Restaurants and cafés are short of staff to carry plates. They need a food delivery robot that takes loaded dishes from the kitchen pass to a table, waits while people lift them off, and comes back for the next round. Waiters load it and choose a table on a touch screen of at least 12 inches. The screen unit must take a VESA 75 mount so that it can be exchanged.

The robot shares narrow aisles with guests, chairs and children. It must find its own way, see what stands or lies in its path, and have a stop control that anyone nearby can reach. Floors are hard, often wet, with short ramps and door sills. Drinks get spilled on it; it is wiped down daily but never hosed. It works a full day and is charged overnight, parked on the level.

The maker is a small robot builder with a sheet-metal and machining shop. Its tumbler for breaking edges takes pieces up to 300 mm long.

| Need | Target or limit |
|---|---|
| Production | 50 a year |
| Load | four trays, 10 kg each, 40 kg in all |
| Each tray | two 245 mm dinner plates; 180 mm free height |
| Spill held on a tray, level floor | 0.75 litre |
| Body width / length / height | at most 520 / 600 / 1,350 mm |
| Turning on the spot | within an 800 mm aisle |
| Empty mass | at most 60 kg |
| Speed | 1.2 m/s |
| Ramp, fully laden | 5° |
| Stop from full speed, laden, wet floor | within 0.8 m |
| Sill, laden, from standstill | 5 mm |
| Steady push at the top, standing | 100 N without tipping |
| Blow on the stop control | 250 N |
| Running time | 10 hours a charge |

## Design

**What the load asks of the drive**

I allow 50 kg for the empty robot, so it weighs 90 kg laden, or 883 N. A 5° ramp needs 883 × sin 5° = 77 N, plus about 18 N of rolling resistance: 95 N. Stopping from 1.2 m/s at 1.2 m/s² takes 1.2²/(2 × 1.2) = 0.6 m and 90 × 1.2 = 108 N.

**Design decisions**

1. **The driven wheels stand under the middle.** Two wheels on a 330 mm track turn the robot about its own centre. The farthest point, a lower corner of the screen, is then 346 mm out, so a turn needs about 690 mm. With the axle 150 mm farther back, that corner would swing at 484 mm and need 970 mm of aisle.

2. **The frame stands on four castors, and the driven wheels are sprung.** With six rigid wheels, the middle pair would hang more than 6 mm clear at the foot of a 5° ramp and lose its grip. Here each wheel has 12 mm of travel up and down.
   - Two springs per wheel give 2 × 2.55 N/mm × 21 mm = 107 N. With about 29 N of motor and carrier, each tyre bears 136 N whatever the payload.
   - Braking laden then needs a friction of 108/272 = 0.40. At 100 N a tyre it would need 0.54. At 200 N the castors would keep only 90 N of the empty robot's 490 N, and it would rock.

3. **Hub motors drive directly.** The ramp takes 95/2 × 0.0825 = 3.9 N m a wheel; a 165 mm hub motor gives 5 N m rated and 12 peak, with no reducer. At 1.2 m/s it turns at 139 rpm of its 180. Its two 6002 bearings carry the tyre's load, 197 N with the wheel at the top of its travel, and not the payload. Each motor bolts to a milled aluminium carrier on two 12 mm stainless rods. At peak torque the wheel pushes with 145 N, 43.5 mm outboard of the rods, and the two rods share that push and its twist. A damper between the springs calms the travel.

4. **The weight lies low.** The bottom plate is 8 mm steel, 32 mm off the floor. It takes M6 threads directly, and its 7.5 kg or so help against tipping. Its corners are open so that the 75 mm castors can swing. A bent steel bridge holds the front pair; an 8 mm steel arm on three pillars holds each rear one, which leaves a lane for the battery to slide out backwards.

5. **Two posts carry the trays, front and rear.** Both sides stay open for hands. A single rear mast would take each 100 N tray load at a lever of about 200 mm, or 80 N m for four trays, and the screen would still need a support in front. With two posts, a bracket 80 wide and 3 thick takes 50 N at 58 mm: 24 MPa, or 48 MPa if the whole load sits over one post. Behind the covers stand two 20 × 20 aluminium profiles in front and one 20 × 80 at the rear. A 100 N sideways push at the top, if the trays share it between both posts, puts 100 × 831/(2 × 60) = 690 N on the pulled M5 foot screw of each post, before the foot gussets help.

6. **The trays are 460 × 394 mm.** Two 245 mm plates in a row span 490 mm, so they stand staggered: centred 107 mm to either side and 74 mm fore and aft, they are 260 mm apart and stay inside the outline. The pitch of 215 mm leaves 205 mm of free height, and 181 mm in the last 7 mm before a post, where the brackets hang 29 mm down; at 42 mm they would leave only 168 mm. Their two rows of screws are therefore 12 mm apart, as close as the slot nuts allow. With a tray's whole load over one post, each upper screw is pulled with at most 100 × 58/(2 × 17.5) = 166 N. On the top tray the stop button's pod reaches in over the front edge. A silicone mat with an 8 mm lip holds the spill and lifts out for washing.

7. **The lidar looks through a 26 mm slot at about 350 mm height,** where chairs and legs are; on top it would look over them. Spacers hold the lid, and none stands within 14° of the line of travel. Depth cameras under the screen, in one side and in the rear door cover the floor nearby on those three sides. The fourth side has none: what lies there below the lidar's view goes unseen as the robot turns, so it needs a camera too.

8. **The screen leans back 20° on a hollow neck** with a VESA 75 joint. The neck also holds the front camera and two loudspeakers.

9. **The stop button stands at the top of the front post, behind the screen,** reachable from every side. One contact calls for electric braking, which takes 1 s. The other starts timers that cut the drive's supply after 1.1 s, whatever the software does. If the braking fails, the robot has by then run 1.2 × 1.1 = 1.3 m, beyond the 0.8 m allowed; the supply must then be cut, and the brakes asked for below closed, as soon as it is found not to slow. A blow of 250 N acts 26 mm in front of the pod's back, so its two screws are pulled with about 77 N each and carry 125 N each across. A contact strip lies behind the foot of the front panel.

10. **Power.** A 25.2 V, 21 Ah pack holds 529 Wh; at 48 W that is 11 hours. A 4 A charger refills it in a little over 5 hours.

**Making, at 50 a year**

- Plates, decks, brackets and pans: laser-cut, and bent where needed. The upper screw holes of the tray brackets and foot gussets lie within 3 mm of the bend, which would pull them oval, so they are cut small and drilled out after bending. Of the pieces too long for the tumbler, those that a hand meets get their edges broken on the router before powder coating.
- Skirt corners (200 a year) and tray caps (800): moulded ABS with 0.6 to 1° of draft. The skirt corner leaves its mould along its diagonal.
- Tray mats: pressed silicone.
- Post covers: vacuum-formed ABS with 3° of draft.
- Neck, bezel, stop pod and camera hood: printed nylon, as a robot needs only one of each.
- Pillars, spacers and rods: turned; the rods are also ground.
- Bought: hub motors, castors, dampers, bushes, battery, motor driver, computer, lidar, cameras, display, switches and connectors.

**Cables**

- Motor leads leave through the hollow axles and bow to ties under the electronics deck, with slack for the travel.
- Four leads rise to the post through two ducts of 16 mm bore, which stand 15 mm above the lid to keep spills out. They end in couplers at the post's foot.
- The screen's leads have a spare turn in the neck, so the head can be held 150 mm off while they are plugged in.

**Assembly and service**

1. Bolt the bridge with the front castors to the bottom plate; add rods, wheel units and springs, then the rear castors on their arms.
2. Draw the electronics deck down onto the springs with the rods' screws. Fit the boards and plug in the leads of the base from above; those to the lidar, battery and rear door are joined when these go in.
3. Fit the top deck with the lidar, then the skirt.
4. Build the posts on the lid, and set the tower on its spacers.
5. Add the stop pod and join the leads at the foot of the open post. Fit covers, head and trays; then battery and rear door.

Four screws free the rear door, and one thumb screw the battery's strap.

**Check against the brief**

| Target | Verdict |
|---|---|
| 10 kg a tray | met with the load in the middle: bracket at 24 MPa of 235; all 10 kg at one side edge also twists the brackets, to be tested |
| Plates, free height | two plates: met; height: met with 205 mm; 180.7 mm in the last 7 mm before a post, where the tolerances of bracket, mat and gauge have to be worked out to stay within 0.7 mm; but missed in one spot: 38 mm under the stop pod, 46 mm wide, at the front of the top tray |
| Spill | met: about 0.95 litre, on the level |
| Width, length, height | met: 460, 544, 1,202 mm |
| Turning | met: about 690 mm |
| Mass | 50 kg estimated; to be weighed |
| Speed | met: 139 rpm of 180 |
| Ramp | met on torque: 121 N rated against 95; grip of 0.35 to be tested |
| Stop | 0.6 m if friction reaches 0.40; wet floor to be tested |
| Sill of 5 mm | missed: the front castors carry about 354 N and need 354 × 0.575 = 204 N of push; the rated thrust of 121 N lifts them over about 2 mm. Peak torque would give 290 N, but the tyres would need a friction of 0.75 |
| 100 N push | missed: with the castors swivelled inward it tips at 490 × 131/1,200 = 53 N at most when empty, 96 N laden |
| Stop control, 250 N | to be tested |
| 10 hours | 11 by calculation with a new pack, to be tested in service; missed once it is worn to 80%: 529 × 0.8/48 = 8.8. It must hold at least 600 Wh new, and more for what the brakes and the fourth camera draw |
| VESA 75, 12-inch screen | met: 13.3 inches |
| Spilled drinks, wiping | not shown: a seal closes the gap round the lidar, but the rear door's vents, camera window and charging socket are open and need a drip edge and a cap |
| Finding its way, obstacles | not shown; to be tested with its software and the fourth camera |

To stand 100 N empty, the castors would have to touch the floor 245 mm out at their worst, which a 520 mm body cannot hold. Heavy dishes therefore go on the lower trays first. Fixed feet 250 mm out all round and ballast up to 60 kg must catch the robot: 589 × 250/1,200 = 123 N, less what the lean takes. To pass the foot of a ramp they must hang more than (250 − 131) × tan 5° = 10 mm clear; whether 100 N is then left, and ramp and braking at that weight, have to be worked out. There is no friction brake, so without power the robot creeps on a ramp. Each hub motor needs a spring-applied brake that closes when the drive's supply is cut; its torque, and its draw on the 11 hours, have to be worked out. Only the front has a contact strip; elsewhere the inertial sensor must feel a knock. The strip must run right round, outside the feet, which would otherwise touch first.

Two questions to the buyer: may the low spot under the stop pod stay, as a higher pod would give a push more leverage? And may each sill get a 5° wedge, as even 125 mm castors would need a friction of 0.55?

None of these changes is in the model that follows. I can't release it without the feet, ballast, brakes, earlier cut-off, strip, larger pack, fourth camera, drip edge and cap, nor before the buyer has answered both questions.

design.py (build123d, millimetres) builds the pieces and their assembly, and ends with product, the parts list, where each made piece names the folder of its shop programs. Its other words: bodies: what moves as one, the first standing still; joins: how the copies of a body hold; joints: a tree, each at 0 in the pose drawn; stops: copies that meet at the end of a range; rolls: how it runs on the floor; springs: their two ends; cables: drawn only; order: each copy with the way it comes from, and how far; show: about six seconds of the product at work; along: threaded on before the wire is fixed; carries: the load of its use; yearly: how many are made in a year; spec: the ratings, loads, sizes and flows of such a product; drives: what moves each axis; tools: tool points with their payload. Part 1 of 4:

FILE: design.py
"""A four-tray serving robot on four castors and two sprung hub motors. The screen faces -y."""
import math

from build123d import *


# Skirt and lid
BASE = 460
CORNER_R = 80
CORNER_WALL = 3
SEAM = 125  # from the middle of a side to the corner piece
SKIRT_FOOT, SKIRT_TOP = 30, 340
PANEL_T = 3
PANEL_FACE = BASE / 2 - CORNER_WALL - 0.2
PANEL_LAP = 8  # of a panel behind its corner piece
PLAY, LEAD_IN = 0.3, 0.5
CORNER_MID = BASE / 2 - CORNER_R
CORNER_SCREW, CORNER_PEG = 197, 189  # in x and y: its screw in the top deck, its peg under the electronics deck
TAB_W, TAB_PITCH, PANEL_GAP = 109, 141, 0.5  # notches in the top deck for the panels' tabs
BLOCK, BLOCK_L, BLOCK_X, BLOCK_SCREWS = 15, 36, 96, 22  # the rear panel is a service door on four blocks
CORNER_RIB, CORNER_RIB_H, CORNER_LEAN = 2, 7, 0.01
CORNER_LIFT, CORNER_GAP = 4, 1  # a corner is offered up so much too low, and its ribs clear the decks by the gap
LUG_W, LUG_REACH, INSERT_D, INSERT_L, PEG_HOLE, PEG_LEAD = 10, 5.5, 5, 4, 4.2, 6
DRAFT = 1  # of moulded pieces
INSET_W, INSET_H, INSET_Z = 86, 24, 57  # window of the side camera
VENTS, VENT_PITCH, VENT_L, VENT_W, VENT_Z = 11, 14, 50, 5, 165  # in the rear panel
SLOT_H = 26  # the lidar looks out between top deck and lid
LID_T, LID_R = 5, 90
LID_TOP = SKIRT_TOP + SLOT_H + LID_T
LID_SCREW_X, LID_SCREW_Y = 181, 194
SPACER_D = 12
PROP_X, PROP_Y = 65, 211  # two props under each post, 17 degrees off the line of travel; the front ones are cable ducts
DUCT_D, DUCT_SPIGOT, DUCT_HOLE, DUCT_BORE, DUCT_LAP, DUCT_RISE = 22, 19, 19.5, 16, 4, 15  # a duct rises above the lid, clear of spills

# Trays
TRAY_W, TRAY_L, TRAY_R = 460, 394, 80  # over the corner caps; a tray slides out sideways between the posts
TRAY_PITCH = 215
LEVELS = [418 + k * TRAY_PITCH for k in range(4)]  # undersides of the pans
PAN_T, RIM_H = 2.5, 12
CAP_PROUD, CAP_WALL, CAP_OVER = 3, 6, 0.5
CAP_UNDER, CAP_SKIN = 2.5, 1.8  # its ledge under the pan, and the walls of its hollow rim
CAP_X, CAP_Y = TRAY_W / 2 - TRAY_R, TRAY_L / 2 - TRAY_R  # centre of a corner
CAP_SCREW_M, CAP_SCREW_R, CAP_SCREW_ANGLES = 3, 62, (15, 75)
PAN_R = TRAY_R - CAP_PROUD - 2 * PAN_T
MAT_T, MAT_GAP, STUD_PITCH, STUD_D, STUD_H = 2, 0.5, 20, 9, 0.8
MAT_LIP, MAT_FLARE = 8, 2
BRACKET_T, BRACKET_W, BRACKET_R, BRACKET_REACH, BRACKET_DROP, GUSSET_REACH = 3, 80, 6, 70, 29, 38
BRACKET_ROWS = (11.5, 23.5)  # screws below the pan, as close as their slot nuts allow; the upper holes are drilled out after bending
TRAY_SCREW_X, TRAY_SCREW_IN = 28, (23, 58)
GUSSET_SCREW_IN = 27

# Posts
POST_IN, POST_OUT, POST_TOP = 198, 230, 1164
POST_H = POST_TOP - LID_TOP
FRONT_FOOT, FRONT_TOP, FRONT_EDGE = 252, 134, 8
REAR_FOOT, REAR_TOP, REAR_EDGE = 202, 94, 5
FLARE, FLARE_H = 7, 30
COVER_SHEET, COVER_WALL = 3, 2.4  # before and after forming
COVER_DRAFT = 3
COVER_TRIM = 20  # formed beyond the foot and cut off
LINER_T = 3
LINER_SCREW_IN, LINER_SCREW_TOP, LINER_SCREW_PITCH = 16, 22, 210
BOSS_D, BOSS_FOOT = 9, 22
PROFILE, PROFILE_BORE, T_OPEN, T_LIP, T_WIDE, T_DEEP = 20, 4.2, 5, 1.8, 11.4, 6.3  # 20 mm T-slot profile, slot 5: the ball of a nut presses on its floor
SLOT_THREAD, SLOT_L, SLOT_W, SLOT_B, SLOT_EDGE, SLOT_NECK, SLOT_RIB, SLOT_END, SLOT_BALL, SLOT_OUT = 5, 11.5, 8, 3.7, 2.4, 4.8, 0.8, 4, 2, 0.8  # its nut
WASHER_D, WASHER_BORE, WASHER_T = 10, 5.3, 1  # ISO 7089 M5; it keeps the tip of a slot screw off that floor
UPRIGHT_X, UPRIGHT_Y = 30, POST_IN + LINER_T + PROFILE / 2
FRONT_UPRIGHT_L, REAR_UPRIGHT_L, M5_DEEP = 770, 700, 18

# Head; sizes along the screen count from the lower edge of the active area
TILT = 20
SCREEN_Y, SCREEN_Z = -299, 1026
VIEW_W, VIEW_H = 294, 166
HEAD_W, HEAD_H, HEAD_T, HEAD_R, CHIN = 324, 217, 16, 12, 29
HEAD_MID = HEAD_H / 2 - CHIN
HEAD_WALL, BEZEL_T = 2.5, 1.6
LCD_W, LCD_H, LCD_T = 306, 176, 5
LCD_BOARD_V, LCD_BOARD_H, LCD_BOARD_T = 50, 50, 6
FOAM_L, FOAM_W, FOAM_T = 290, 10, 10  # squeezed by a third
FOAM_ROWS = (4, VIEW_H - 4)
HEAD_SCREWS = [(x, v) for x in (-148, -75, 75, 148) for v in (-18, 178)]
VESA, VESA_V = 75, 65  # VESA 75
NECK_W, NECK_FOOT, NECK_TOP, NECK_WALL, NECK_STRAP = 120, -20, 135, 3, 7
NECK_SCREW_Z, NECK_STRAP_H = (1014, 1127), 14
NECK_BOSS, NECK_CABLE_Z, NECK_CABLE_D, DRIVER_WAY = 12, 1040, 25, 8  # the last is the room for a screwdriver
HEAD_CABLE_W, HEAD_CABLE_H = 56, 44  # the window at the display's sockets
HEAD_PLUG, HEAD_PLUG_X, HEAD_PLUGS = (20, 7, 15), 8, {"camera": 34, "video": 43, "USB": 52, "supply": 61}  # angled plugs in them
SOUND_PLUG, SOUND_PLUG_AT = (6, 12, 8), (-16, 52)
LOOP_X, LOOP_V, LOOP_PITCH, LOOP_DEEP = 46, 100, 5.5, 24  # the leads' spare turn in the neck, which lets the head be held 150 off the post
EYE_Y, EYE_Z, EYE_DIP = -268, 987, 51  # the front camera's window, and its angle below the level: it sees from 11 degrees down to the floor at the skirt
EYE_W, EYE_H, EYE_DEEP, EYE_HOLES, EYE_THREAD = 97, 30, 23, 75, 6
SPEAKER_D, SPEAKER_T, SPEAKER_V, SPEAKER_DEEP = 28, 5, 40, 37
HEAD = Plane((0, SCREEN_Y, SCREEN_Z), (1, 0, 0), (0, -math.cos(math.radians(TILT)), math.sin(math.radians(TILT)))).location

# Chassis
FLOOR_Z, FLOOR_T, FLOOR_W = 32, 8, 447  # thick enough to be tapped, and its weight keeps the centre of mass low
FLOOR_TOP = FLOOR_Z + FLOOR_T
STRIP, NOSE_W = (236, 6, 3.5), 244  # a contact strip lies between the plate's nose and the foot of the front panel, which gives at a touch
NOSE_Y = STRIP[2] - FLOOR_W / 2
CASTOR_X, CASTOR_Y, CASTOR_WELL = 156, 156, 132
CASTOR_D, CASTOR_W, CASTOR_H, CASTOR_OFF = 75, 25, 100, 25  # wheel, height, trail
CASTOR_PL, CASTOR_PW, CASTOR_PT, CASTOR_HX, CASTOR_HY, CASTOR_HOLE = 60, 60, 2.5, 48, 48, 6.3  # top plate
CASTOR_HUB, CASTOR_AXLE, CASTOR_T, CASTOR_RACE, CASTOR_RH = 32, 8, 2.5, 50, 9  # fork
BRIDGE_T, BRIDGE_W, BRIDGE_L, BRIDGE_FLANGE = 3, 86, 360, 23
BRIDGE_FEET_W, BRIDGE_FEET_L, BRIDGE_SCREWS = 128, 150, (110, 112)
BRIDGE_KNEE, BRIDGE_HAUNCH = 50, 220  # where the legs begin to widen, and to what
TONGUE_W, TONGUE_L, TONGUE_R = 72, 412, 8
BRIDGE_TOP = CASTOR_H + BRIDGE_T
PILLAR_AF, PILLAR_L, M6_DEEP = 16, 114, 16
FRONT_PILLARS, REAR_PILLARS = ((194, -CASTOR_Y), (85, -175)), ((200, 94), (88, 190))  # on the bridge; on the castor arms, and the battery passes between
ARM_T, ARM_R, ARM_EDGE, ARM_PAD, ARM_PILLAR = 8, 6, 10, 66, (102, 102)  # an arm stands on three short pillars and carries a rear castor
ARM_TOP = CASTOR_H + ARM_T
DECK_W, DECK_L, DECK_R, DECK_T = 420, 410, 40, 4
DECK_Z = BRIDGE_TOP + PILLAR_L
DECK_TOP = DECK_Z + DECK_T
ROOF_Z = DECK_TOP + PILLAR_L  # underside of the top deck
RIB_FOOT = FLOOR_TOP + CORNER_LIFT + CORNER_GAP
PANEL_FOOT, PANEL_TOP, EAR_Z = SKIRT_FOOT + 1, ROOF_Z - PLAY, RIB_FOOT + 3

TRACK, WHEEL_D, WHEEL_W = 330, 165, 50
AXLE_Z = WHEEL_D / 2
MOTOR_PCD, MOTOR_PILOT, MOTOR_FLANGE, MOTOR_FLANGE_T, MOTOR_AXLE, MOTOR_BORE = 36, 20, 50, 8, 15, 11.4
RIM_D, SHELL_T, RING_T, MAGNET_T, AIR_GAP, STACK, SLOTS, POLES = 124, 3, 3.5, 2.5, 0.6, 24, 27, 30
BEARING_D, BEARING_W = 32, 9  # 6002
MOTOR_X, PILOT_L = 132.5, 4  # the motor's flange
WHEEL_OUT = TRACK / 2 - MOTOR_X  # from the motor's flange to the tyre's middle
TRAVEL = 12  # of a wheel, up and down
STOP_PAD, STOP_PAD_Y = (20, 16, 3), 18  # under the carrier
CARRIER_T, CARRIER_L, CARRIER_H, LEAD_SLOT, LEAD_SLOT_H = 22, 104, 80, 8, 20  # the motor's leads are laid in through the slot
CARRIER_X, CARRIER_Z = MOTOR_X - CARRIER_T / 2, FLOOR_TOP + STOP_PAD[2] + TRAVEL
CARRIER_TOP = CARRIER_Z + CARRIER_H
ROD_D, ROD_PLAY, ROD_SPAN, ROD_THREAD, ROD_L = 12, 0.05, 80, 23, DECK_Z - FLOOR_TOP
BUSH_D, BUSH_L, BUSH_FLANGE, BUSH_T = 14, 12, 20, 1  # sold oversize for an H7 bore
SPRING_D, SPRING_WIRE, SPRING_COILS, SPRING_FREE = 19, 2, 13, 102  # 2.55 N/mm, and 54 N as fitted
SPRING_Z = CARRIER_TOP + BUSH_T
DAMPER_D, DAMPER_ROD, DAMPER_IN, DAMPER_COLLAR, DAMPER_BUFFER = 15, 6, 24, (13, 3), 6  # its rod reaches so far in
DAMPER_STUDS, DAMPER_TAP = (9, 12), 12  # M5, into the carrier and through the deck
DAMPER_OUT = DAMPER_COLLAR[1] + DAMPER_BUFFER + TRAVEL  # from the carrier to the damper's body
WHEEL_WELL = (59, 160)

# Electrics
BATTERY, HANDLE, HANDLE_BAR, HANDLE_Z, BATTERY_SOCKET = (140, 80, 130), (110, 34), 10, 95, (45, 28)  # it slides in on the bottom plate
PAD, PAD_FREE, PAD_T, PAD_Z = (100, 20), 10, 7, 85
CRADLE_T, CRADLE_W, CRADLE_DEEP, CRADLE_WINGS, CRADLE_PLAY = 2, 110, 55, (72, 165), 0.5
CRADLE_Y, CRADLE_FOOT, CRADLE_SCREWS = 82.5, 25, 80
BATTERY_Y = CRADLE_Y + PAD_T + BATTERY[1] / 2
BATTERY_BACK, BATTERY_TOP = BATTERY_Y + BATTERY[1] / 2, FLOOR_TOP + BATTERY[2]
STRAP_T, STRAP_W, STRAP_H, STRAP_FOOT, STRAP_SCREW, STRAP_SLIDE = 3, 60, 60, 45, 25, 6
THUMB_HEAD, THUMB_K, THUMB_H, THUMB_COLLAR, THUMB_L = 24, 5, 15, 12, 10  # DIN 464 M6
DRIVER_AT, DRIVER, DRIVER_HOLES = (-85, -112), (150, 97, 31), (138, 70)
DRIVER_PLUGS = {"right motor": (-50, 16), "right encoder": (-31, 12), "stop": (-16, 8), "supply": (0, 14), "CAN": (16, 8),
                "left encoder": (31, 12), "left motor": (50, 16)}  # x, width
DRIVER_PLATE, DRIVER_PLUG_H = 3, 14
COMPUTER_PORTS = {"supply": (-31, 9), "video": (-16, 17), "USB 1": (3, 14), "USB 2": (20, 14), "serial": (33, 7)}  # x, width
COMPUTER_AT, COMPUTER, COMPUTER_HOLES = (90, -112), (100, 79), (86, 58)
POWER_AT, POWER, POWER_HOLES = (-70, 110), (160, 100), [(x, y) for x in (-75, 0, 75) for y in (-45, 45)]
CONTROL_AT, CONTROL, CONTROL_HOLES = (0, 0), (70, 50), [(x, y) for x in (-30, 30) for y in (-20, 20)]
POWER_PLUGS = {"battery": (62, -26), "drive": (-62, -28), "stop": (-14, 40), "start": (-27, 40), "brake": (-72, 0), "switch": (18, 40), "charge": (58, 40),
               "computer": (-58, 40), "display": (-71, 24), "controller": (71, 22)}
CONTROL_PLUGS = {"supply": (-14, 19), "CAN": (-16, -19), "serial": (16, -19), "strip": (0, -19)}
XT60_PITCH, VH_PITCH, XH_PITCH = 7.2, 3.96, 2.5
BOARD_T, BOARD_R, STANDOFF_L = 1.6, 3, 12
BOARD_Z = DECK_Z + STANDOFF_L
GROMMETS = [(-84, 0), (84, 0), (BATTERY_SOCKET[0], BATTERY_Y + BATTERY_SOCKET[1])]
GROMMET_HOLE, GROMMET_BORE, GROMMET_OD = 25, 22, 29
TIE_BASE, TIE_HIGH, TIE_T, TIE_W = 19, 4, 1, 2.5
TIES = {"Post tie": 14, "Stop tie": 8, "Motor tie": 11, "Camera tie": 4, "Strip tie": 3}  # across the bundle
POST_TIES, STOP_TIE_X, MOTOR_TIE_Y, CAMERA_TIE_Z = (310, 450, 585), -51, 39, 150
STRIP_TIE_X, STRIP_TIE_Z = 20, 80  # on the bridge
# The tower's leads part from the base's at the foot of the front post: x, the size of the housing, and that of the plug in each end, which passes a duct
COUPLERS = {"Video coupler": (55, (16, 10, 30), (11, 7, 22)), "USB coupler": (75, (14, 8, 26), (12, 6.4, 22)),
            "Supply connector": (-55, (12, 7, 20), (10, 5, 8)), "Stop connector": (-75, (12, 10, 20), (10, 8, 8))}
COUPLER_UP = 110  # above the lid
LIDAR, LIDAR_BASE_H, LIDAR_HEAD_D, LIDAR_H, LIDAR_HOLES = 56, 23, 46, 41, 43
HAT_T, HAT_DROP, HAT_W, HAT_L, HAT_SCREWS = 2, 16, 76, 116, (102, 40)
LIDAR_Z = ROOF_Z - HAT_DROP + HAT_T
LIDAR_R, LIDAR_GAP, SEAL_W, SEAL_T, SEAL_GRIP = 6, 2, 78, 3, 0.4
CAMERA_W, CAMERA_H, CAMERA_DEEP, CAMERA_HOLES, CAMERA_THREAD = 90, 25, 25, 45, 3.5
CAMERA_PLUG, CAMERA_PLUG_Z = (8, 12, 7), 8  # the angled USB-C plug in its end
CAMERA_LEAD, EYE_LEAD = ((w + CAMERA_PLUG[0]) / 2 for w in (CAMERA_W, EYE_W))
CAMERA_BACK = PANEL_FACE - PANEL_T - 0.5 - CAMERA_DEEP
SHOE_T, SHOE_L, SHOE_H, SHOE_REACH, SHOE_SCREWS, SHOE_SCREW_OUT = 2, 140, 26, 22, 124, 13
REAR_EYE_Y, REAR_EYE_Z, REAR_EYE_DIP = 222, 290, 40  # the rear camera looks through the rear panel, from 11 to 69 degrees down
REAR_WINDOW, HOOD_W, HOOD_T, HOOD_ROOF, HOOD_SCREWS, HOOD_SCREW_Z = (96, 31, 6), 64, 3, 14, 44, 319
CONTROLS_Z, START_X, SWITCH_X, CHARGE_X = 242, -65, -20, 15  # on the rear panel
STOP_Y, STOP_Z = -172, 1160  # the stop button stands on a yellow pod at the top of the front post, behind the screen
POD_W, POD_H, POD_R, POD_WALL, POD_TOP, POD_BOSS, POD_SCREWS = 46, 54, 10, 2.5, 3, 8, (32, 12)
EYELET_HOLE, EYELET_BORE, EYELET_OD, EYELET_F, EYELET_Z = 12, 8, 16, 2, 1118  # the grommet for its leads
STOP_D, STOP_COLLAR, STOP_COLLAR_H, STOP_HEAD, STOP_HEAD_H, STOP_RISE, STOP_TRAVEL = 16, 20, 5, 30, 14, 27, 4
STOP_PANEL, STOP_MAX_PANEL, STOP_NUT, STOP_NUT_H = 2, 3.5, 20, 4
STOP_DEEP, STOP_BLOCK_W, STOP_BLOCK_L, STOP_BLOCKS, STOP_TAB = 28, 8.8, 17.8, 2, (2.8, 0.5, 6)
SWITCH_D, SWITCH_DEEP, SWITCH_TABS, SWITCH_TRAVEL = 19, 32, 7, 2.5
CHARGE_THREAD, CHARGE_FRONT, CHARGE_FLANGE, CHARGE_FT, CHARGE_REAR, CHARGE_BACK, CHARGE_INSIDE = 16, 11.5, 19, 2.5, 16, 7.5, 13.2  # GX16
CHARGE_RING, CHARGE_PC, CHARGE_PIND, CHARGE_CUP, CHARGE_L, CHARGE_NUT, CHARGE_NUTT, CHARGE_PANEL = 2, 7.6, 2, 4.5, 23.5, 18, 2, 2
ANTENNA, ANTENNA_FOOT, ANTENNA_AT = (9, 56), (24, 6), (-20, -186)  # on the electronics deck, behind the plastic skirt

# Threads
CLEAR = {3: 3.4, 4: 4.5, 5: 5.5, 6: 6.6}
SUNK = {3: 6.72, 5: 11.2, 6: 13.44}  # ISO 10642 heads
CLINCH = {4: (5.4, 7.9, 2), 5: (6.4, 8.7, 2)}  # shank, body, height
STANDOFF_D, PILOT_HOLE = 4.2, 2.4
COARSE = {3: 0.5, 4: 0.7, 5: 0.8, 6: 1}

UP, DOWN = (Align.CENTER, Align.CENTER, Align.MIN), (Align.CENTER, Align.CENTER, Align.MAX)
SIDES = (1, -1)


def grid(w, l, at=(0, 0)):
    return [(at[0] + i * w / 2, at[1] + j * l / 2) for j in SIDES for i in SIDES]


def moved(points, at):
    return [(x + at[0], y + at[1]) for x, y in points]


def paired(*points):
    return [(s * x, y) for x, y in points for s in SIDES]


def polar(r, angle):
    return r * math.cos(math.radians(angle)), r * math.sin(math.radians(angle))


CASTORS = grid(2 * CASTOR_X, 2 * CASTOR_Y)
REAR_CASTOR_BOLTS, FRONT_CASTOR_BOLTS = ([p for at in pair for p in grid(CASTOR_HX, CASTOR_HY, at)] for pair in (CASTORS[:2], CASTORS[2:]))
BRIDGE_PILLARS, ARM_PILLARS = paired(*FRONT_PILLARS), paired(*REAR_PILLARS)
PILLARS, FLOOR_PILLARS = BRIDGE_PILLARS + ARM_PILLARS, ARM_PILLARS + paired(ARM_PILLAR)
BRIDGE_BOLTS = grid(*BRIDGE_SCREWS, (0, -CASTOR_Y))
CARRIERS = paired((CARRIER_X, 0))
RODS = [(x, s * ROD_SPAN / 2) for x, y in CARRIERS for s in SIDES]
CRADLE_BOLTS = paired((CRADLE_SCREWS / 2, CRADLE_Y - CRADLE_FOOT / 2))
STRAP_BOLT = (0, BATTERY_BACK + STRAP_SCREW)
QUARTERS = ((1, 1), (-1, 1), (-1, -1), (1, -1))
CORNER_BOLTS, CORNER_PEGS = ([(i * far, j * far) for i, j in QUARTERS] for far in (CORNER_SCREW, CORNER_PEG))
BLOCKS = [(s * BLOCK_X, PANEL_FACE - PANEL_T - BLOCK / 2) for s in SIDES]
BLOCK_LEVELS = (FLOOR_TOP + BLOCK / 2, ROOF_Z - BLOCK / 2)
HOOD_BOLTS = paired((HOOD_SCREWS / 2, HOOD_SCREW_Z))
BLOCK_BOLTS = [(x + s * BLOCK_SCREWS / 2, y) for x, y in BLOCKS for s in SIDES]
DOOR_BOLTS = [(x, z) for z in BLOCK_LEVELS for x, y in BLOCKS]
LID_BOLTS = grid(2 * LID_SCREW_X, 2 * LID_SCREW_Y) + paired((PROP_X, PROP_Y))
DUCTS = paired((PROP_X, -PROP_Y))
UPRIGHT_BOLTS = grid(2 * UPRIGHT_X, 2 * UPRIGHT_Y)
GUSSET_BOLTS = grid(2 * TRAY_SCREW_X, 2 * (POST_IN - GUSSET_SCREW_IN))
TRAY_BOLTS = [p for d in TRAY_SCREW_IN for p in grid(2 * TRAY_SCREW_X, 2 * (POST_IN - d))]
CAP_BOLTS = [(i * (CAP_X + x), j * (CAP_Y + y)) for i, j in grid(2, 2) for x, y in (polar(CAP_SCREW_R, a) for a in CAP_SCREW_ANGLES)]
SHOE_BOLTS = [(CAMERA_BACK + SHOE_SCREW_OUT, s * SHOE_SCREWS / 2) for s in SIDES]
BOARD_BOLTS = moved(POWER_HOLES, POWER_AT) + moved(CONTROL_HOLES, CONTROL_AT) + grid(*COMPUTER_HOLES, COMPUTER_AT)
MOTOR_BOLTS = [polar(MOTOR_PCD / 2, 45 + 90 * k) for k in range(4)]
NECK_BOLTS = [(s * UPRIGHT_X, z) for z in NECK_SCREW_Z for s in SIDES]


def cut_holes(sketch, table):
    """The sketch less the round holes of a table of (places, diameter)."""
    with BuildSketch() as pierced:
        add(sketch)
        for points, d in table:
            with Locations(*points):
                Circle(d / 2, mode=Mode.SUBTRACT)
    return pierced.sketch


def bent_section(plane, line, t):
    """Sheet of thickness t on the left of a line of square corners, bent with an inside radius of t."""
    ways = [(Vector(b) - Vector(a)).normalized() for a, b in zip(line, line[1:])]
    lefts = [Vector(-w.Y, w.X) * t for w in ways]
    other = [Vector(p) + a + b for p, a, b in zip(line, [Vector(), *lefts], [*lefts, Vector()])]
    with BuildSketch(plane) as section:
        with BuildLine():
            Polyline(*line, *reversed(other), close=True)
        make_face()
        for k in range(1, len(line) - 1):
            turns_left = ways[k - 1].cross(ways[k]).Z > 0
            for corner, radius in ((other[k], t if turns_left else 2 * t), (line[k], 2 * t if turns_left else t)):
                fillet(section.vertices().sort_by_distance(Vector(corner))[0], radius)
    return section.sketch


def mirrored(*half):
    """A line of corners, symmetric about u = 0, from its half on the side of +u."""
    return [*[(-u, v) for u, v in reversed(half)], *half]


def turned(*outline):
    """A solid of revolution about z from the corners (r, z) of its section."""
    with BuildPart() as part:
        with BuildSketch(Plane.XZ):
            with BuildLine():
                Polyline(*outline, close=True)
            make_face()
        revolve(axis=Axis.Z)
    return part.part


def ring(outer, inner, z0, z1):
    return turned((inner / 2, z0), (outer / 2, z0), (outer / 2, z1), (inner / 2, z1))


# ---------------------------------------------------------------- chassis

FLOOR_TAPS = [([*BRIDGE_BOLTS, *CRADLE_BOLTS, STRAP_BOLT], 6), (SHOE_BOLTS, 4)]
FLOOR_HOLES = [(FLOOR_PILLARS + RODS, CLEAR[6]), (BLOCK_BOLTS, CLEAR[4])]


def floor_outline():
    """The castors' wells are open at the corners; a horn on each side of them backs the skirt, but at the front, where the contact strip does."""
    horn = SEAM + PANEL_LAP
    with BuildSketch() as outline:
        Polygon(*mirrored((NOSE_W / 2, NOSE_Y), (NOSE_W / 2, -horn), (FLOOR_W / 2, -horn), (FLOOR_W / 2, horn), (horn, horn), (horn, FLOOR_W / 2)), align=None)
        with Locations(*CASTORS):
            Circle(CASTOR_WELL / 2, mode=Mode.SUBTRACT)
        fillet([v for v in outline.vertices() if any(abs(min(abs(v.X), abs(v.Y)) - tip) < 0.01 for tip in (horn, NOSE_W / 2))], 2)
        with GridLocations(TRACK, 0, 2, 1):
            RectangleRounded(*WHEEL_WELL, 6, mode=Mode.SUBTRACT)
    return outline.sketch


def make_bottom_plate():
    with BuildPart() as plate:
        extrude(cut_holes(floor_outline(), [*FLOOR_TAPS, *FLOOR_HOLES]), FLOOR_T)
    return plate.part


BRIDGE_TOP_HOLES = moved(FRONT_CASTOR_BOLTS + BRIDGE_PILLARS, (0, CASTOR_Y))
BRIDGE_H = BRIDGE_TOP - FLOOR_TOP
BRIDGE_LINE = mirrored((BRIDGE_W / 2 - BRIDGE_T, BRIDGE_H - BRIDGE_T), (BRIDGE_W / 2 - BRIDGE_T, 0), (BRIDGE_FEET_W / 2, 0))
BRIDGE_LEG = [(BRIDGE_FEET_L / 2, BRIDGE_KNEE - FLOOR_TOP), (BRIDGE_HAUNCH / 2, BRIDGE_H - BRIDGE_FLANGE), (BRIDGE_L / 2, BRIDGE_H - BRIDGE_FLANGE)]


def make_castor_bridge():
    with BuildPart() as bridge:
        extrude(bent_section(Plane.YZ, BRIDGE_LINE, BRIDGE_T), BRIDGE_L / 2, both=True)
        with BuildSketch(Plane.XZ):  # the legs give way to the swinging castors
            Polygon(*mirrored((BRIDGE_FEET_L / 2, 0), *BRIDGE_LEG, (BRIDGE_L / 2, BRIDGE_H)), align=None)
        extrude(amount=BRIDGE_FEET_W / 2, both=True, mode=Mode.INTERSECT)
        with BuildSketch(Plane.XY.offset(BRIDGE_H - BRIDGE_T)):
            RectangleRounded(TONGUE_L, TONGUE_W, TONGUE_R)
        extrude(amount=BRIDGE_T)
        with Locations(*BRIDGE_TOP_HOLES, *grid(*BRIDGE_SCREWS)):
            Hole(CLEAR[6] / 2)
    return bridge.part


PILLAR_CHAMFER, THREAD_LEAD, RUN_OUT = 0.5, 0.3, 4  # inside the flats; at a thread's mouth; pitches drilled past it
EDGE_BREAK = 0.4  # also on the cut edges of the lid, top deck, bottom plate, rear panel, liners, screen back and tray rims
CASTOR_PILLAR_L, REAR_PILLAR_L = CASTOR_H - FLOOR_TOP, DECK_Z - ARM_TOP


def hex_pillar(length):
    with BuildPart() as pillar:
        with BuildSketch():
            RegularPolygon(PILLAR_AF / 2, 6, major_radius=False)
        extrude(amount=length)
        r = PILLAR_AF / 2 - PILLAR_CHAMFER
        add(turned((0, 0), (r, 0), (r + 2, 2), (r + 2, length - 2), (r, length), (0, length)), mode=Mode.INTERSECT)
        with Locations(Plane.XY.offset(length), -Plane.XY):
            add(tapped_bore(6, M6_DEEP), mode=Mode.SUBTRACT)
    return pillar.part


def make_pillar():
    return hex_pillar(PILLAR_L)


def make_castor_pillar():
    return hex_pillar(CASTOR_PILLAR_L)


def make_rear_pillar():
    return hex_pillar(REAR_PILLAR_L)


def tapped_bore(d, deep):
    """What a blind thread takes away below z = 0: lead-in, thread, run-out and the drill's point."""
    core, end = (d - COARSE[d]) / 2, deep + RUN_OUT * COARSE[d]
    return turned((0, 0), (d / 2 + THREAD_LEAD, 0), (d / 2, -THREAD_LEAD), (d / 2, -deep), (core, -deep), (core, -end), (0, -end - 0.6 * core))


ARM_BOLTS, ARM_TAPS = [*REAR_PILLARS, ARM_PILLAR], REAR_CASTOR_BOLTS[:4]


def arm_outline():
    outer, rear, inner = (Vector(p) for p in ARM_BOLTS)
    corners = [(inner, -1, -1), (outer, 1, -1), (outer, 1, 1), (rear, 1, 1), (rear, -1, 1), (rear, -1, -1)]
    corners = [p + Vector(i, j) * ARM_EDGE for p, i, j in corners]
    with BuildSketch() as outline:
        Polygon(*corners[:3], (CASTOR_X + ARM_PAD / 2, CASTOR_Y + ARM_PAD / 2), *corners[3:], align=None)
        fillet(outline.vertices(), ARM_R)
    return outline.sketch


def make_castor_arm():
    """Reaches from its pillars over a rear castor's well; turned over, it serves on the other side."""
    with BuildPart() as arm:
        extrude(cut_holes(arm_outline(), [(ARM_BOLTS, CLEAR[6]), (ARM_TAPS, 6)]), ARM_T)
    return arm.part


def deck_outline():
    with BuildSketch() as outline:
        RectangleRounded(DECK_W, DECK_L, DECK_R)
    return cut_holes(outline.sketch, [(PILLARS + RODS, CLEAR[6]), (CARRIERS, CLEAR[5]), (GROMMETS, GROMMET_HOLE), (grid(*DRIVER_HOLES, DRIVER_AT), CLINCH[4][0]),
                                      (BOARD_BOLTS, STANDOFF_D), (CORNER_PEGS, 4)])


def make_electronics_deck():
    with BuildPart() as deck:
        extrude(deck_outline(), DECK_T)
    return deck.part


def roof_outline():
    with BuildSketch() as outline:
        edge = CORNER_WALL + 0.5
        RectangleRounded(BASE - 2 * edge, BASE - 2 * edge, CORNER_R - edge)
        RectangleRounded(LIDAR + 2 * LIDAR_GAP, LIDAR + 2 * LIDAR_GAP, 4, mode=Mode.SUBTRACT)
        with PolarLocations(BASE / 2, 4), GridLocations(0, TAB_PITCH, 1, 2):
            Rectangle(BASE - FLOOR_W, TAB_W, mode=Mode.SUBTRACT)
    return cut_holes(outline.sketch, [(PILLARS, CLEAR[6]), (LID_BOLTS, CLINCH[5][0]), (DUCTS, DUCT_HOLE), (CORNER_BOLTS + BLOCK_BOLTS, CLEAR[4])])


def make_top_deck():
    with BuildPart() as deck:
        extrude(cut_holes(roof_outline(), [(grid(*HAT_SCREWS), 4)]), SKIRT_TOP - ROOF_Z)
        with Locations(Plane.XY.offset(SKIRT_TOP - ROOF_Z)), Locations(*PILLARS):
            CounterSinkHole(CLEAR[6] / 2, SUNK[6] / 2, counter_sink_angle=90)
    return deck.part


def lid_outline():
    with BuildSketch() as outline:
        RectangleRounded(BASE, BASE, LID_R)
    return cut_holes(outline.sketch, [(LID_BOLTS + UPRIGHT_BOLTS + GUSSET_BOLTS, CLEAR[5]), (DUCTS, DUCT_HOLE)])


def make_lid():
    with BuildPart() as lid:
        extrude(lid_outline(), LID_T)
        with Locations(Plane.XY.offset(LID_T)), Locations(*LID_BOLTS):
            CounterSinkHole(CLEAR[5] / 2, SUNK[5] / 2, counter_sink_angle=90)
    return lid.part


def make_lid_spacer():
    r, bore, c = SPACER_D / 2, CLEAR[5] / 2, EDGE_BREAK
    return turned((bore + c, 0), (r - c, 0), (r, c), (r, SLOT_H - c), (r - c, SLOT_H), (bore + c, SLOT_H), (bore, SLOT_H - c), (bore, c))


def make_cable_duct():
    """Its lower spigot is bedded in sealant in the top deck."""
    r, spigot, bore, c = DUCT_D / 2, DUCT_SPIGOT / 2, DUCT_BORE / 2, EDGE_BREAK
    lower, upper = ([(bore, c - long), (bore + c, -long), (spigot - c, -long), (spigot, c - long), (spigot, 0), (r, 0)] for long in (DUCT_LAP, LID_T + DUCT_RISE))
    return turned(*lower, *[(x, SLOT_H - z) for x, z in reversed(upper)])


def seal_outline():
    with BuildSketch() as outline:
        RectangleRounded(SEAL_W, SEAL_W, 2 * LIDAR_R)
        RectangleRounded(LIDAR - 2 * SEAL_GRIP, LIDAR - 2 * SEAL_GRIP, LIDAR_R - SEAL_GRIP, mode=Mode.SUBTRACT)
    return outline.sketch


def make_lidar_seal():
    """Stretched over the lidar's base and glued to the top deck, it closes the electronics bay."""
    with BuildPart() as seal:
        extrude(seal_outline(), SEAL_T)
    return seal.part


# ---------------------------------------------------------------- skirt

# Each lug of a corner: its hole from the centre of the curve, its top, its thickness, and the hole's size
CORNER_LUGS = [((far - CORNER_MID) * math.sqrt(2), top, t, d)
               for far, top, t, d in ((CORNER_SCREW, ROOF_Z, INSERT_L, INSERT_D), (CORNER_PEG, DECK_Z - CORNER_GAP, CORNER_WALL, PEG_HOLE))]


def corner_skin(radius):
    """The plan of all that lies inside one face of a corner piece, between its two seams."""
    lap = CORNER_MID - SEAM
    with BuildSketch() as plan, Locations(Rot(0, 0, -45)):
        Circle(radius)
        Rectangle(radius, radius, align=Align.MIN, mode=Mode.INTERSECT)
        with Locations((-lap, -lap)):
            Rectangle(radius + lap, lap, align=Align.MIN)
            Rectangle(lap, radius + lap, align=Align.MIN)
    return plan.sketch


def corner_moulding():
    """About the centre of its curve, on the floor; it leaves its mould, and the robot, along x.
    It hangs from the top deck by a brass insert, which takes the screw's whole clamp, and floats on a peg lower down."""
    inner, wall = CORNER_R - CORNER_WALL, CORNER_RIB
    edge = Vector(PANEL_FACE - PANEL_T - CORNER_MID, SEAM + PANEL_LAP - CORNER_MID).rotate(Axis.Z, -45) + Vector(0, PLAY)  # beside a panel's inner edge
    taper = CORNER_RIB_H * math.tan(math.radians(DRAFT))
    with BuildPart() as corner:
        with BuildSketch(Plane.XY.offset(RIB_FOOT)):  # a rib at each seam makes a vee with the skin, in which the panel stands
            with Locations(edge):
                Polygon((-CORNER_RIB_H, taper), (CORNER_RIB_H, -taper), (CORNER_RIB_H, wall + taper), (-CORNER_RIB_H, wall - taper), align=None)
            mirror(about=Plane.XZ)
        extrude(amount=ROOF_Z - CORNER_GAP - RIB_FOOT)
        with BuildSketch(Plane.XY.offset(RIB_FOOT)):  # and a ledge for its ear
            with Locations(edge):
                Polygon((-1, 0.5), (-1, -7), (CORNER_RIB_H, -7), (CORNER_RIB_H, 0.5), align=None)
            mirror(about=Plane.XZ)
        extrude(amount=EAR_Z - RIB_FOOT)
        for hole, top, t, d in CORNER_LUGS:
            for x in (hole - LUG_REACH, CORNER_R):
                with BuildSketch(Plane.YZ.offset(x)), Locations((0, top - t / 2)):
                    Rectangle(*[size - 2 * CORNER_LEAN * (inner - x) for size in (LUG_W, t)])
            loft()
        extrude(corner_skin(inner + 1), SKIRT_TOP, mode=Mode.INTERSECT)
        with BuildSketch(Plane.XY.offset(SKIRT_FOOT)):
            add(corner_skin(CORNER_R))
            add(corner_skin(inner), mode=Mode.SUBTRACT)
        extrude(amount=SKIRT_TOP - SKIRT_FOOT)
        for z, way in ((SKIRT_FOOT, 1), (SKIRT_TOP, -1)):  # draft on the two edges
            split(bisect_by=Plane((CORNER_R - 1, 0, z), z_dir=(CORNER_LEAN, 0, way)))
    return corner.part


def make_skirt_corner():
    with BuildPart() as corner:
        add(corner_moulding())
        for hole, top, t, d in CORNER_LUGS:
            with Locations((hole, 0, top)):
                CounterSinkHole(d / 2, PEG_LEAD / 2, 2 * t, 90)
    return corner.part


def panel_outline(kind):
    """Seen from outside. The ears stand on the corners' ledges, and the top deck backs the tabs. The rear one has no ears: it comes straight off."""
    with BuildSketch() as outline:
        with Locations((0, (PANEL_FOOT + PANEL_TOP) / 2)):
            RectangleRounded(2 * (SEAM - PANEL_GAP if kind == "rear" else SEAM + PANEL_LAP), PANEL_TOP - PANEL_FOOT, 1)
        with Locations((0, PANEL_TOP)), GridLocations(TAB_PITCH, 0, 2, 1):
            RectangleRounded(TAB_W - 2 * PANEL_GAP, 2 * (SKIRT_TOP - PANEL_TOP), 1)
        with Locations(*[(s * (SEAM + PANEL_LAP), PANEL_FOOT) for s in SIDES]):
            Rectangle(2 * (PANEL_LAP + PLAY), 2 * (EAR_Z - PANEL_FOOT), mode=Mode.SUBTRACT)
        if kind == "camera":
            with Locations((0, INSET_Z)):
                SlotOverall(INSET_W, INSET_H, mode=Mode.SUBTRACT)
        if kind == "rear":
            for x, d in ((START_X, SWITCH_D), (SWITCH_X, SWITCH_D), (CHARGE_X, CHARGE_THREAD)):
                with Locations((-x, CONTROLS_Z)):
                    Circle((d + PANEL_GAP) / 2, mode=Mode.SUBTRACT)
            with Locations((0, REAR_EYE_Z)):
                RectangleRounded(*REAR_WINDOW, mode=Mode.SUBTRACT)
            with Locations(*HOOD_BOLTS):
                Circle(CLEAR[3] / 2, mode=Mode.SUBTRACT)
            with Locations(*DOOR_BOLTS):
                Circle(CLEAR[5] / 2, mode=Mode.SUBTRACT)  # wide for M4, so that the seams can be set
            with Locations((0, VENT_Z)), GridLocations(VENT_PITCH, 0, VENTS, 1):
                SlotOverall(VENT_L, VENT_W, rotation=90, mode=Mode.SUBTRACT)
    return outline.sketch


def panel(kind):
    with BuildPart() as sheet:
        extrude(panel_outline(kind), PANEL_T)
    return sheet.part


def make_plain_panel():
    return panel("plain")


def make_camera_panel():
    return panel("camera")


def make_rear_panel():
    return panel("rear")


def make_door_block():
    with BuildPart() as block:
        Box(BLOCK_L, BLOCK, BLOCK)
        with GridLocations(BLOCK_SCREWS, 0, 2, 1):
            Hole(2)  # M4
        with Locations(Plane.XZ):
            Hole(2)  # M4
    return block.part


# ---------------------------------------------------------------- suspension

HUB_AT, CARRIER_BORES = (0, AXLE_Z - CARRIER_Z), [(0, s * ROD_SPAN / 2) for s in SIDES]


def make_wheel_carrier():
    """It stands on z = 0, and the motor seats on its face toward +x."""
    with BuildPart() as carrier:
        Box(CARRIER_T, CARRIER_L, CARRIER_H, align=UP)
        with Locations(Plane.YZ.offset(CARRIER_T / 2)), Locations(HUB_AT):
            CounterSinkHole(MOTOR_PILOT / 2, MOTOR_PILOT / 2 + LEAD_IN, CARRIER_T, 90)
            with Locations(*MOTOR_BOLTS):
                Hole(CLEAR[6] / 2)
        Box(CARRIER_T, LEAD_SLOT, LEAD_SLOT_H, align=UP, mode=Mode.SUBTRACT)
        with Locations(Plane.XY.offset(CARRIER_H), -Plane.XY), Locations(*CARRIER_BORES):
            CounterSinkHole(BUSH_D / 2, BUSH_D / 2 + LEAD_IN, CARRIER_H, 90)
        with Locations((0, 0, CARRIER_H)):
            add(tapped_bore(5, DAMPER_TAP), mode=Mode.SUBTRACT)
    return carrier.part


def make_guide_rod():
    """Screwed between the bottom plate and the electronics deck, with its carrier as the jig."""
    with BuildPart() as rod:
        Cylinder((ROD_D - ROD_PLAY) / 2, ROD_L, align=UP)
        chamfer(rod.edges().filter_by(GeomType.CIRCLE), LEAD_IN)
        with Locations(Plane.XY.offset(ROD_L), -Plane.XY):
            add(tapped_bore(6, ROD_THREAD), mode=Mode.SUBTRACT)
    return rod.part


def make_wheel_spring():
    with BuildPart() as spring:
        Cylinder(SPRING_D / 2, DECK_Z - SPRING_Z, align=UP)
        Hole(SPRING_D / 2 - SPRING_WIRE)
    return spring.part


def stop_pad_outline():
    with BuildSketch() as outline:
        RectangleRounded(*STOP_PAD[:2], 1)
    return outline.sketch


def make_stop_pad():
    with BuildPart() as pad:
        extrude(stop_pad_outline(), STOP_PAD[2])
    return pad.part


# ---------------------------------------------------------------- brackets in the base

CRADLE_ROOF, CRADLE_SIDE = BATTERY_TOP + CRADLE_PLAY, BATTERY[0] / 2 + CRADLE_PLAY + CRADLE_T
CRADLE_UP = [(CRADLE_Y - CRADLE_FOOT, FLOOR_TOP), (CRADLE_Y, FLOOR_TOP), (CRADLE_Y, CRADLE_ROOF), (CRADLE_Y + CRADLE_DEEP, CRADLE_ROOF)]
CRADLE_ACROSS = mirrored((CRADLE_SIDE, CRADLE_Y - CRADLE_T), (CRADLE_SIDE, CRADLE_Y + CRADLE_DEEP))
STRAP_LINE = [(0, STRAP_H), (0, 0), (STRAP_FOOT, 0)]
STRAP_SLOT = STRAP_SCREW + 1 - STRAP_SLIDE / 2
HAT_LINE = mirrored((HAT_W / 2, -HAT_DROP), (HAT_W / 2, -HAT_T), (HAT_L / 2, -HAT_T))
SHOE_LINE = [(-SHOE_T, SHOE_H), (-SHOE_T, 0), (SHOE_REACH, 0)]


def make_battery_cradle():
    """A wall, a roof and two wings round the front of the battery, screwed down by its foot."""
    with BuildPart() as cradle:
        extrude(bent_section(Plane.YZ, CRADLE_UP, CRADLE_T), CRADLE_W / 2, both=True)
        extrude(bent_section(Plane.XY.offset(CRADLE_WINGS[0]), CRADLE_ACROSS, CRADLE_T), CRADLE_WINGS[1] - CRADLE_WINGS[0], dir=(0, 0, 1))
        with Locations(Plane.XY.offset(FLOOR_TOP)), Locations(*CRADLE_BOLTS):
            Cylinder(CLEAR[6] / 2, CRADLE_T, align=UP, mode=Mode.SUBTRACT)
    return cradle.part


def make_battery_strap():
    """Just inside the door. Its thumb screw is started loose; then it slides up to press the battery into the pad."""
    with BuildPart() as strap:
        extrude(bent_section(Plane.YZ, STRAP_LINE, STRAP_T), STRAP_W / 2, both=True)
        with BuildSketch(), Locations((0, STRAP_SLOT)):
            SlotCenterToCenter(STRAP_SLIDE, CLEAR[6], rotation=90)
        extrude(amount=STRAP_T, mode=Mode.SUBTRACT)
    return strap.part


def pad_outline():
    with BuildSketch() as outline:
        RectangleRounded(*PAD, 4)
    return outline.sketch


def make_battery_pad():
    with BuildPart() as pad:
        extrude(pad_outline(), PAD_FREE)
    return pad.part


def make_lidar_hat():
    """Hangs under the top deck, whose underside is z = 0."""
    with BuildPart() as hat:
        extrude(bent_section(Plane.XZ, HAT_LINE, HAT_T), LIDAR / 2, both=True)
        for points, m in ((grid(*HAT_SCREWS), 4), (grid(LIDAR_HOLES, LIDAR_HOLES), 3)):
            with Locations(*points):
                Hole(CLEAR[m] / 2)
    return hat.part


def make_camera_shoe():
    """The camera's back seats on x = 0."""
    with BuildPart() as shoe:
        extrude(bent_section(Plane.XZ, SHOE_LINE, SHOE_T), SHOE_L / 2, both=True)
        with GridLocations(0, SHOE_SCREWS, 1, 2), Locations((SHOE_SCREW_OUT, 0)):
            Hole(CLEAR[4] / 2)
        with Locations(Plane.YZ), Locations((0, INSET_Z - FLOOR_TOP)), GridLocations(CAMERA_HOLES, 0, 2, 1):
            Hole(CLEAR[3] / 2)
    return shoe.part


REAR_EYE_WAY = Vector(0, *polar(1, -REAR_EYE_DIP))
REAR_EYE = Plane(Vector(0, REAR_EYE_Y, REAR_EYE_Z) - REAR_EYE_WAY * CAMERA_DEEP, (1, 0, 0), REAR_EYE_WAY).location  # the rear camera's back; y points down


def make_camera_hood():
    """The rear camera's back seats on z = 0; the roof runs on over it to the rear panel."""
    door = Plane(REAR_EYE.inverse() * Plane((0, PANEL_FACE - PANEL_T, 0), (-1, 0, 0), (0, 1, 0)).location)
    with BuildPart() as hood:
        with BuildSketch():
            Rectangle(HOOD_W, CAMERA_H + 2 * PLAY)
            with GridLocations(CAMERA_HOLES, 0, 2, 1):
                Circle(CLEAR[3] / 2, mode=Mode.SUBTRACT)
        extrude(amount=-HOOD_T)
        with Locations((0, -CAMERA_H / 2 - PLAY - HOOD_ROOF / 2, -HOOD_T)):
            Box(HOOD_W, HOOD_ROOF, 2 * CAMERA_DEEP, align=UP)
        split(bisect_by=door, keep=Keep.BOTTOM)
        with Locations(door), Locations(*HOOD_BOLTS):
            CounterSinkHole(PILOT_HOLE / 2, PILOT_HOLE / 2 + 0.4, 11, 90)
    return hood.part


def bare_board(size, screws):
    with BuildPart() as board:
        with BuildSketch():
            RectangleRounded(*size, BOARD_R)
            with Locations(*screws):
                Circle(1.6, mode=Mode.SUBTRACT)
        extrude(amount=BOARD_T)
    return board.part


def make_power_board():
    return bare_board(POWER, POWER_HOLES)


def make_control_board():
    return bare_board(CONTROL, CONTROL_HOLES)


# ---------------------------------------------------------------- posts; their pieces lie flat, with y up the post

def half_width(foot, top, up):
    return (foot + (top - foot) * up / POST_H) / 2


def post_outline(foot, top, inset=0.0, below=0.0):
    """A tapering post whose foot flares in an arc, drawn in by inset and run on below the lid."""
    lean = math.atan((foot - top) / 2 / POST_H)
    start, out = Vector(half_width(foot, top, FLARE_H), FLARE_H), Vector(math.cos(lean), math.sin(lean))
    chord = Vector(foot / 2 + FLARE, 0) - start
    radius = chord.dot(chord) / (2 * chord.dot(out))
    centre = start + out * radius
    end = Vector(centre.X - math.sqrt((radius + inset) ** 2 - (centre.Y + below) ** 2), -below)
    head = Vector(half_width(foot, top, POST_H - inset) - inset / math.cos(lean), POST_H - inset)
    with BuildSketch() as outline:
        with BuildLine():
            side = Line(start - out * inset, head)
            RadiusArc(end, side @ 0, radius + inset)
            mirror(about=Plane.YZ)
            for p in (head, end):
                Line(p, (-p.X, p.Y))
        make_face()
    return outline.sketch

def post_body(foot, top, edge, depth, inset=0.0, sunk=0.0):
    """The outside of a cover or, with inset, the tool that it is formed over, which reaches sunk below the rim."""
    slope = math.radians(COVER_DRAFT)
    with BuildPart() as body:
        with BuildSketch(Plane.XY.offset(-sunk)):
            add(post_outline(foot, top, inset / math.cos(slope) - sunk * math.tan(slope), COVER_TRIM))
        extrude(amount=sunk + depth - inset, taper=COVER_DRAFT)
        top_corners = body.edges().filter_by(lambda e: e.bounding_box().size.Z > 1 and e.center().Y > POST_H / 2)
        face_edges = body.edges().group_by(Axis.Z)[-1].filter_by(lambda e: e.center().Y > 1 - COVER_TRIM / 2)
        fillet(top_corners + face_edges, edge - inset)
    return body.part


FRONT_POST = (FRONT_FOOT, FRONT_TOP, FRONT_EDGE, POST_OUT - POST_IN)
REAR_POST = (REAR_FOOT, REAR_TOP, REAR_EDGE, POST_OUT - POST_IN - LINER_T - PLAY)
NECK_HOLES = [(x, z - LID_TOP) for x, z in NECK_BOLTS]
FRONT_COVER_HOLES = [(NECK_HOLES, NECK_BOSS + 2), ([(0, NECK_CABLE_Z - LID_TOP)], NECK_CABLE_D)]
POD_HOLES, EYELET_AT = paired((POD_SCREWS[0] / 2, STOP_Z - POD_SCREWS[1] - LID_TOP)), (0, EYELET_Z - LID_TOP)
BRACKET_HOLES = [(s * UPRIGHT_X, z - row - LID_TOP) for z in LEVELS for row in BRACKET_ROWS for s in SIDES]


def cover(post, table=()):
    with BuildPart() as shell:
        add(post_body(*post))
        add(post_body(*post, COVER_WALL, 1), mode=Mode.SUBTRACT)
        split(bisect_by=Plane.XZ.offset(-PLAY), keep=Keep.BOTTOM)
        for points, d in table:
            with Locations(*points):
                Hole(d / 2)
    return shell.part


def make_front_cover():
    return cover(FRONT_POST, FRONT_COVER_HOLES)


def make_rear_cover():
    return cover(REAR_POST)


def liner_screws(foot, top):
    ups = [POST_H - LINER_SCREW_TOP - k * LINER_SCREW_PITCH for k in range(4)]
    return [(s * (half_width(foot, top, up) - LINER_SCREW_IN), up) for up in ups for s in SIDES]


def liner_outline(post, inset, more=()):
    with BuildSketch() as outline:
        add(post_outline(*post[:2], inset))
        fillet(outline.vertices().group_by(Axis.Y)[-1], post[2] - inset)
        fillet(outline.vertices().group_by(Axis.Y)[0], 1)
    return cut_holes(outline.sketch, [(BRACKET_HOLES + list(more), CLEAR[5]), (liner_screws(*post[:2]), CLEAR[3])])


def front_liner_outline():
    return cut_holes(liner_outline(FRONT_POST, COVER_WALL + 1, NECK_HOLES), [(POD_HOLES, CLEAR[3]), ([EYELET_AT], EYELET_HOLE)])


def rear_liner_outline():
    return liner_outline(REAR_POST, 0)


def make_front_liner():
    with BuildPart() as liner:
        extrude(front_liner_outline(), LINER_T)
    return liner.part


def make_rear_liner():
    with BuildPart() as liner:
        extrude(rear_liner_outline(), LINER_T)
    return liner.part


def make_cover_boss():
    """Its foot is cemented into a cover, with the liner as the jig."""
    high = POST_OUT - POST_IN - LINER_T - COVER_WALL
    with BuildPart() as boss:
        with BuildSketch():
            SlotOverall(BOSS_FOOT, BOSS_D + 1, rotation=90)
        extrude(amount=2)
        Cylinder(BOSS_D / 2, high, align=UP)
        with BuildSketch(Plane.YZ):
            Polygon((-BOSS_FOOT / 2 + 1, 2), (BOSS_FOOT / 2 - 1, 2), (3, high - 6), (-3, high - 6), align=None)
        extrude(amount=1, both=True)
        with Locations((0, 0, high)):
            CounterSinkHole(PILOT_HOLE / 2, PILOT_HOLE / 2 + 0.4, 12, 90)
    return boss.part


def make_stop_pod():
    """The button seats on z = 0, on its axis; the front liner closes its open side."""
    back = -POST_IN - STOP_Y
    with BuildPart() as pod:
        for wall, top, mode in ((0, 0, Mode.ADD), (POD_WALL, -POD_TOP, Mode.SUBTRACT)):
            with BuildSketch(Plane.XY.offset(top)) as plan:
                with Locations((0, back)):
                    Rectangle(POD_W - 2 * wall, POD_W / 2 - back - wall, align=(Align.CENTER, Align.MIN))
                fillet(plan.vertices().group_by(Axis.Y)[-1], POD_R - wall)
            extrude(amount=wall - POD_H - top, mode=mode)
        with Locations(Plane.XZ.offset(-back)), Locations(*paired((POD_SCREWS[0] / 2, -POD_SCREWS[1]))):
            Cylinder(POD_BOSS / 2, 14, align=DOWN)
            Cylinder(PILOT_HOLE / 2, 12, align=DOWN, mode=Mode.SUBTRACT)
        with Locations(Plane.XZ.offset(-back)), Locations(*paired((POD_W / 2 - POD_WALL, -POD_SCREWS[1]))):  # ribs tie the bosses to the walls
            Box(POD_WALL, POD_BOSS / 2, 14, align=DOWN)
        Hole((STOP_D + PANEL_GAP) / 2, POD_TOP)
    return pod.part


def profile_outline(cells):
    """A T-slot profile of so many 20 mm cells along x."""
    half, web = PROFILE / 2, 1.1
    slot = [(half + 1, T_OPEN / 2), (half - T_LIP, T_OPEN / 2), (half - T_LIP, T_WIDE / 2), (T_WIDE / 2 + web, T_WIDE / 2), (half - T_DEEP, half - T_DEEP - web)]
    core = half - T_DEEP
    room = [(half - core, core - web), (half - T_WIDE / 2 - 2 * web + 0.6, T_WIDE / 2 + 0.5), (half - T_WIDE / 2 - 2 * web + 0.6, half - T_LIP)]
    room += [(-x, y) for x, y in reversed(room)]
    centres = [(k - (cells - 1) / 2) * PROFILE for k in range(cells)]
    with BuildSketch() as outline:
        RectangleRounded(cells * PROFILE, PROFILE, 1.5)
        with Locations(*[Location((x, 0), a) for x in centres for a in (90, 270)], Location((centres[-1], 0), 0), Location((centres[0], 0), 180)):
            Polygon(*[(x, -y) for x, y in slot], *reversed(slot), align=None, mode=Mode.SUBTRACT)
        for x in centres[1:]:
            with Locations((x - half, 0)):
                Polygon(*room, *[(u, -v) for u, v in reversed(room)], align=None, mode=Mode.SUBTRACT)
    return cut_holes(outline.sketch, [([(x, 0) for x in centres], PROFILE_BORE)])


def make_front_upright():
    with BuildPart() as upright:
        extrude(profile_outline(1), FRONT_UPRIGHT_L)
        Cylinder(2.5, M5_DEEP, align=UP, mode=Mode.SUBTRACT)
        with Locations(Plane.XZ), Locations(*[(0, z - LID_TOP) for z in NECK_SCREW_Z]):
            Cylinder(CLEAR[5] / 2, PROFILE, mode=Mode.SUBTRACT)
    return upright.part


def make_rear_upright():
    with BuildPart() as upright:
        extrude(profile_outline(4), REAR_UPRIGHT_L)
        with GridLocations(2 * UPRIGHT_X, 0, 2, 1):
            Cylinder(2.5, M5_DEEP, align=UP, mode=Mode.SUBTRACT)
    return upright.part


# ---------------------------------------------------------------- trays

def bracket(line, holes):
    """Its back lies on y = 0 and the tray on z = 0; it reaches toward -y."""
    with BuildPart() as angle:
        extrude(bent_section(Plane.YZ, line, BRACKET_T), BRACKET_W / 2, both=True)
        fillet(angle.edges().filter_by(Axis.Z).group_by(Axis.Y)[0], BRACKET_R)
        with Locations(Plane.XZ), Locations(*[(s * UPRIGHT_X, -row) for row in BRACKET_ROWS for s in SIDES]):
            Cylinder(CLEAR[5] / 2, 2 * BRACKET_T, mode=Mode.SUBTRACT)
        for inward, z, d in holes:
            with Locations((0, -inward, z)), GridLocations(2 * TRAY_SCREW_X, 0, 2, 1):
                Cylinder(d / 2, 2 * BRACKET_T, mode=Mode.SUBTRACT)
    return angle.part


GUSSET_H = LEVELS[0] - LID_TOP
BRACKET_LINE = [(0, -BRACKET_DROP), (0, 0), (-BRACKET_REACH, 0)]
GUSSET_LINE = [(-GUSSET_REACH, -GUSSET_H), (0, -GUSSET_H), *BRACKET_LINE[1:]]


def make_tray_bracket():
    return bracket(BRACKET_LINE, [(d, 0, 3) for d in TRAY_SCREW_IN])


def make_foot_gusset():
    """Carries the lowest tray, and braces its post against the lid."""
    return bracket(GUSSET_LINE, [*[(d, 0, 3) for d in TRAY_SCREW_IN], (GUSSET_SCREW_IN, -GUSSET_H, CLEAR[5])])


RIM_GAP = 0.5  # between a rim and the cap beside it
PAN_ACROSS, PAN_ALONG = (mirrored((size / 2 - CAP_PROUD, 0), (size / 2 - CAP_PROUD, RIM_H)) for size in (TRAY_W, TRAY_L))


def make_tray_pan():
    with BuildPart() as pan:
        with BuildSketch():
            RectangleRounded(2 * (CAP_X + PAN_R), 2 * (CAP_Y + PAN_R), PAN_R)
        extrude(amount=PAN_T)
        extrude(bent_section(Plane.XZ, PAN_ACROSS, PAN_T), CAP_Y - RIM_GAP, both=True)
        extrude(bent_section(Plane.YZ, PAN_ALONG, PAN_T), CAP_X - RIM_GAP, both=True)
        with Locations(Plane.XY.offset(PAN_T)), Locations(*TRAY_BOLTS):
            CounterSinkHole(CLEAR[3] / 2, SUNK[3] / 2, counter_sink_angle=90)
        with Locations(*CAP_BOLTS):
            Hole(CAP_SCREW_M / 2)
    return pan.part


def cap_sector(outline, radius, inset=0.0):
    """A section turned through a corner, its rim rounded, its ends drafted and drawn in by inset."""
    slope = math.radians(DRAFT)
    with BuildPart() as sector:
        with BuildSketch(Plane.XZ) as section:
            Polygon(*outline, align=None)
            fillet([v for v in section.vertices() if v.X > PAN_R and v.Y > -CAP_UNDER / 2], radius)
        revolve(axis=Axis.Z, revolution_arc=90)
        for x, y in ((1, 0), (0, 1)):
            split(bisect_by=Plane((x * inset, y * inset, -CAP_UNDER), z_dir=(x * math.cos(slope), y * math.cos(slope), -math.sin(slope))))
    return sector.part


CAP_TOP = RIM_H + CAP_OVER
CAP_LEAN = 0.2  # draft of each face of the rim


def cap_hollow():
    """The rim is cored out from below."""
    inner, outer, top = TRAY_R - CAP_WALL + CAP_SKIN, TRAY_R - CAP_SKIN, CAP_TOP - CAP_SKIN
    return cap_sector([(inner, -CAP_UNDER), (outer, -CAP_UNDER), (outer - CAP_LEAN, top), (inner + CAP_LEAN, top)], CAP_SKIN / 4, CAP_SKIN)


def cap_screw_holes():
    """Button heads seat flat under the ledge."""
    hole = turned((0, 0), (CLEAR[CAP_SCREW_M] / 2, 0), (CLEAR[CAP_SCREW_M] / 2, -CAP_UNDER), (0, -CAP_UNDER))
    return [Pos(polar(CAP_SCREW_R, a)) * hole for a in CAP_SCREW_ANGLES]
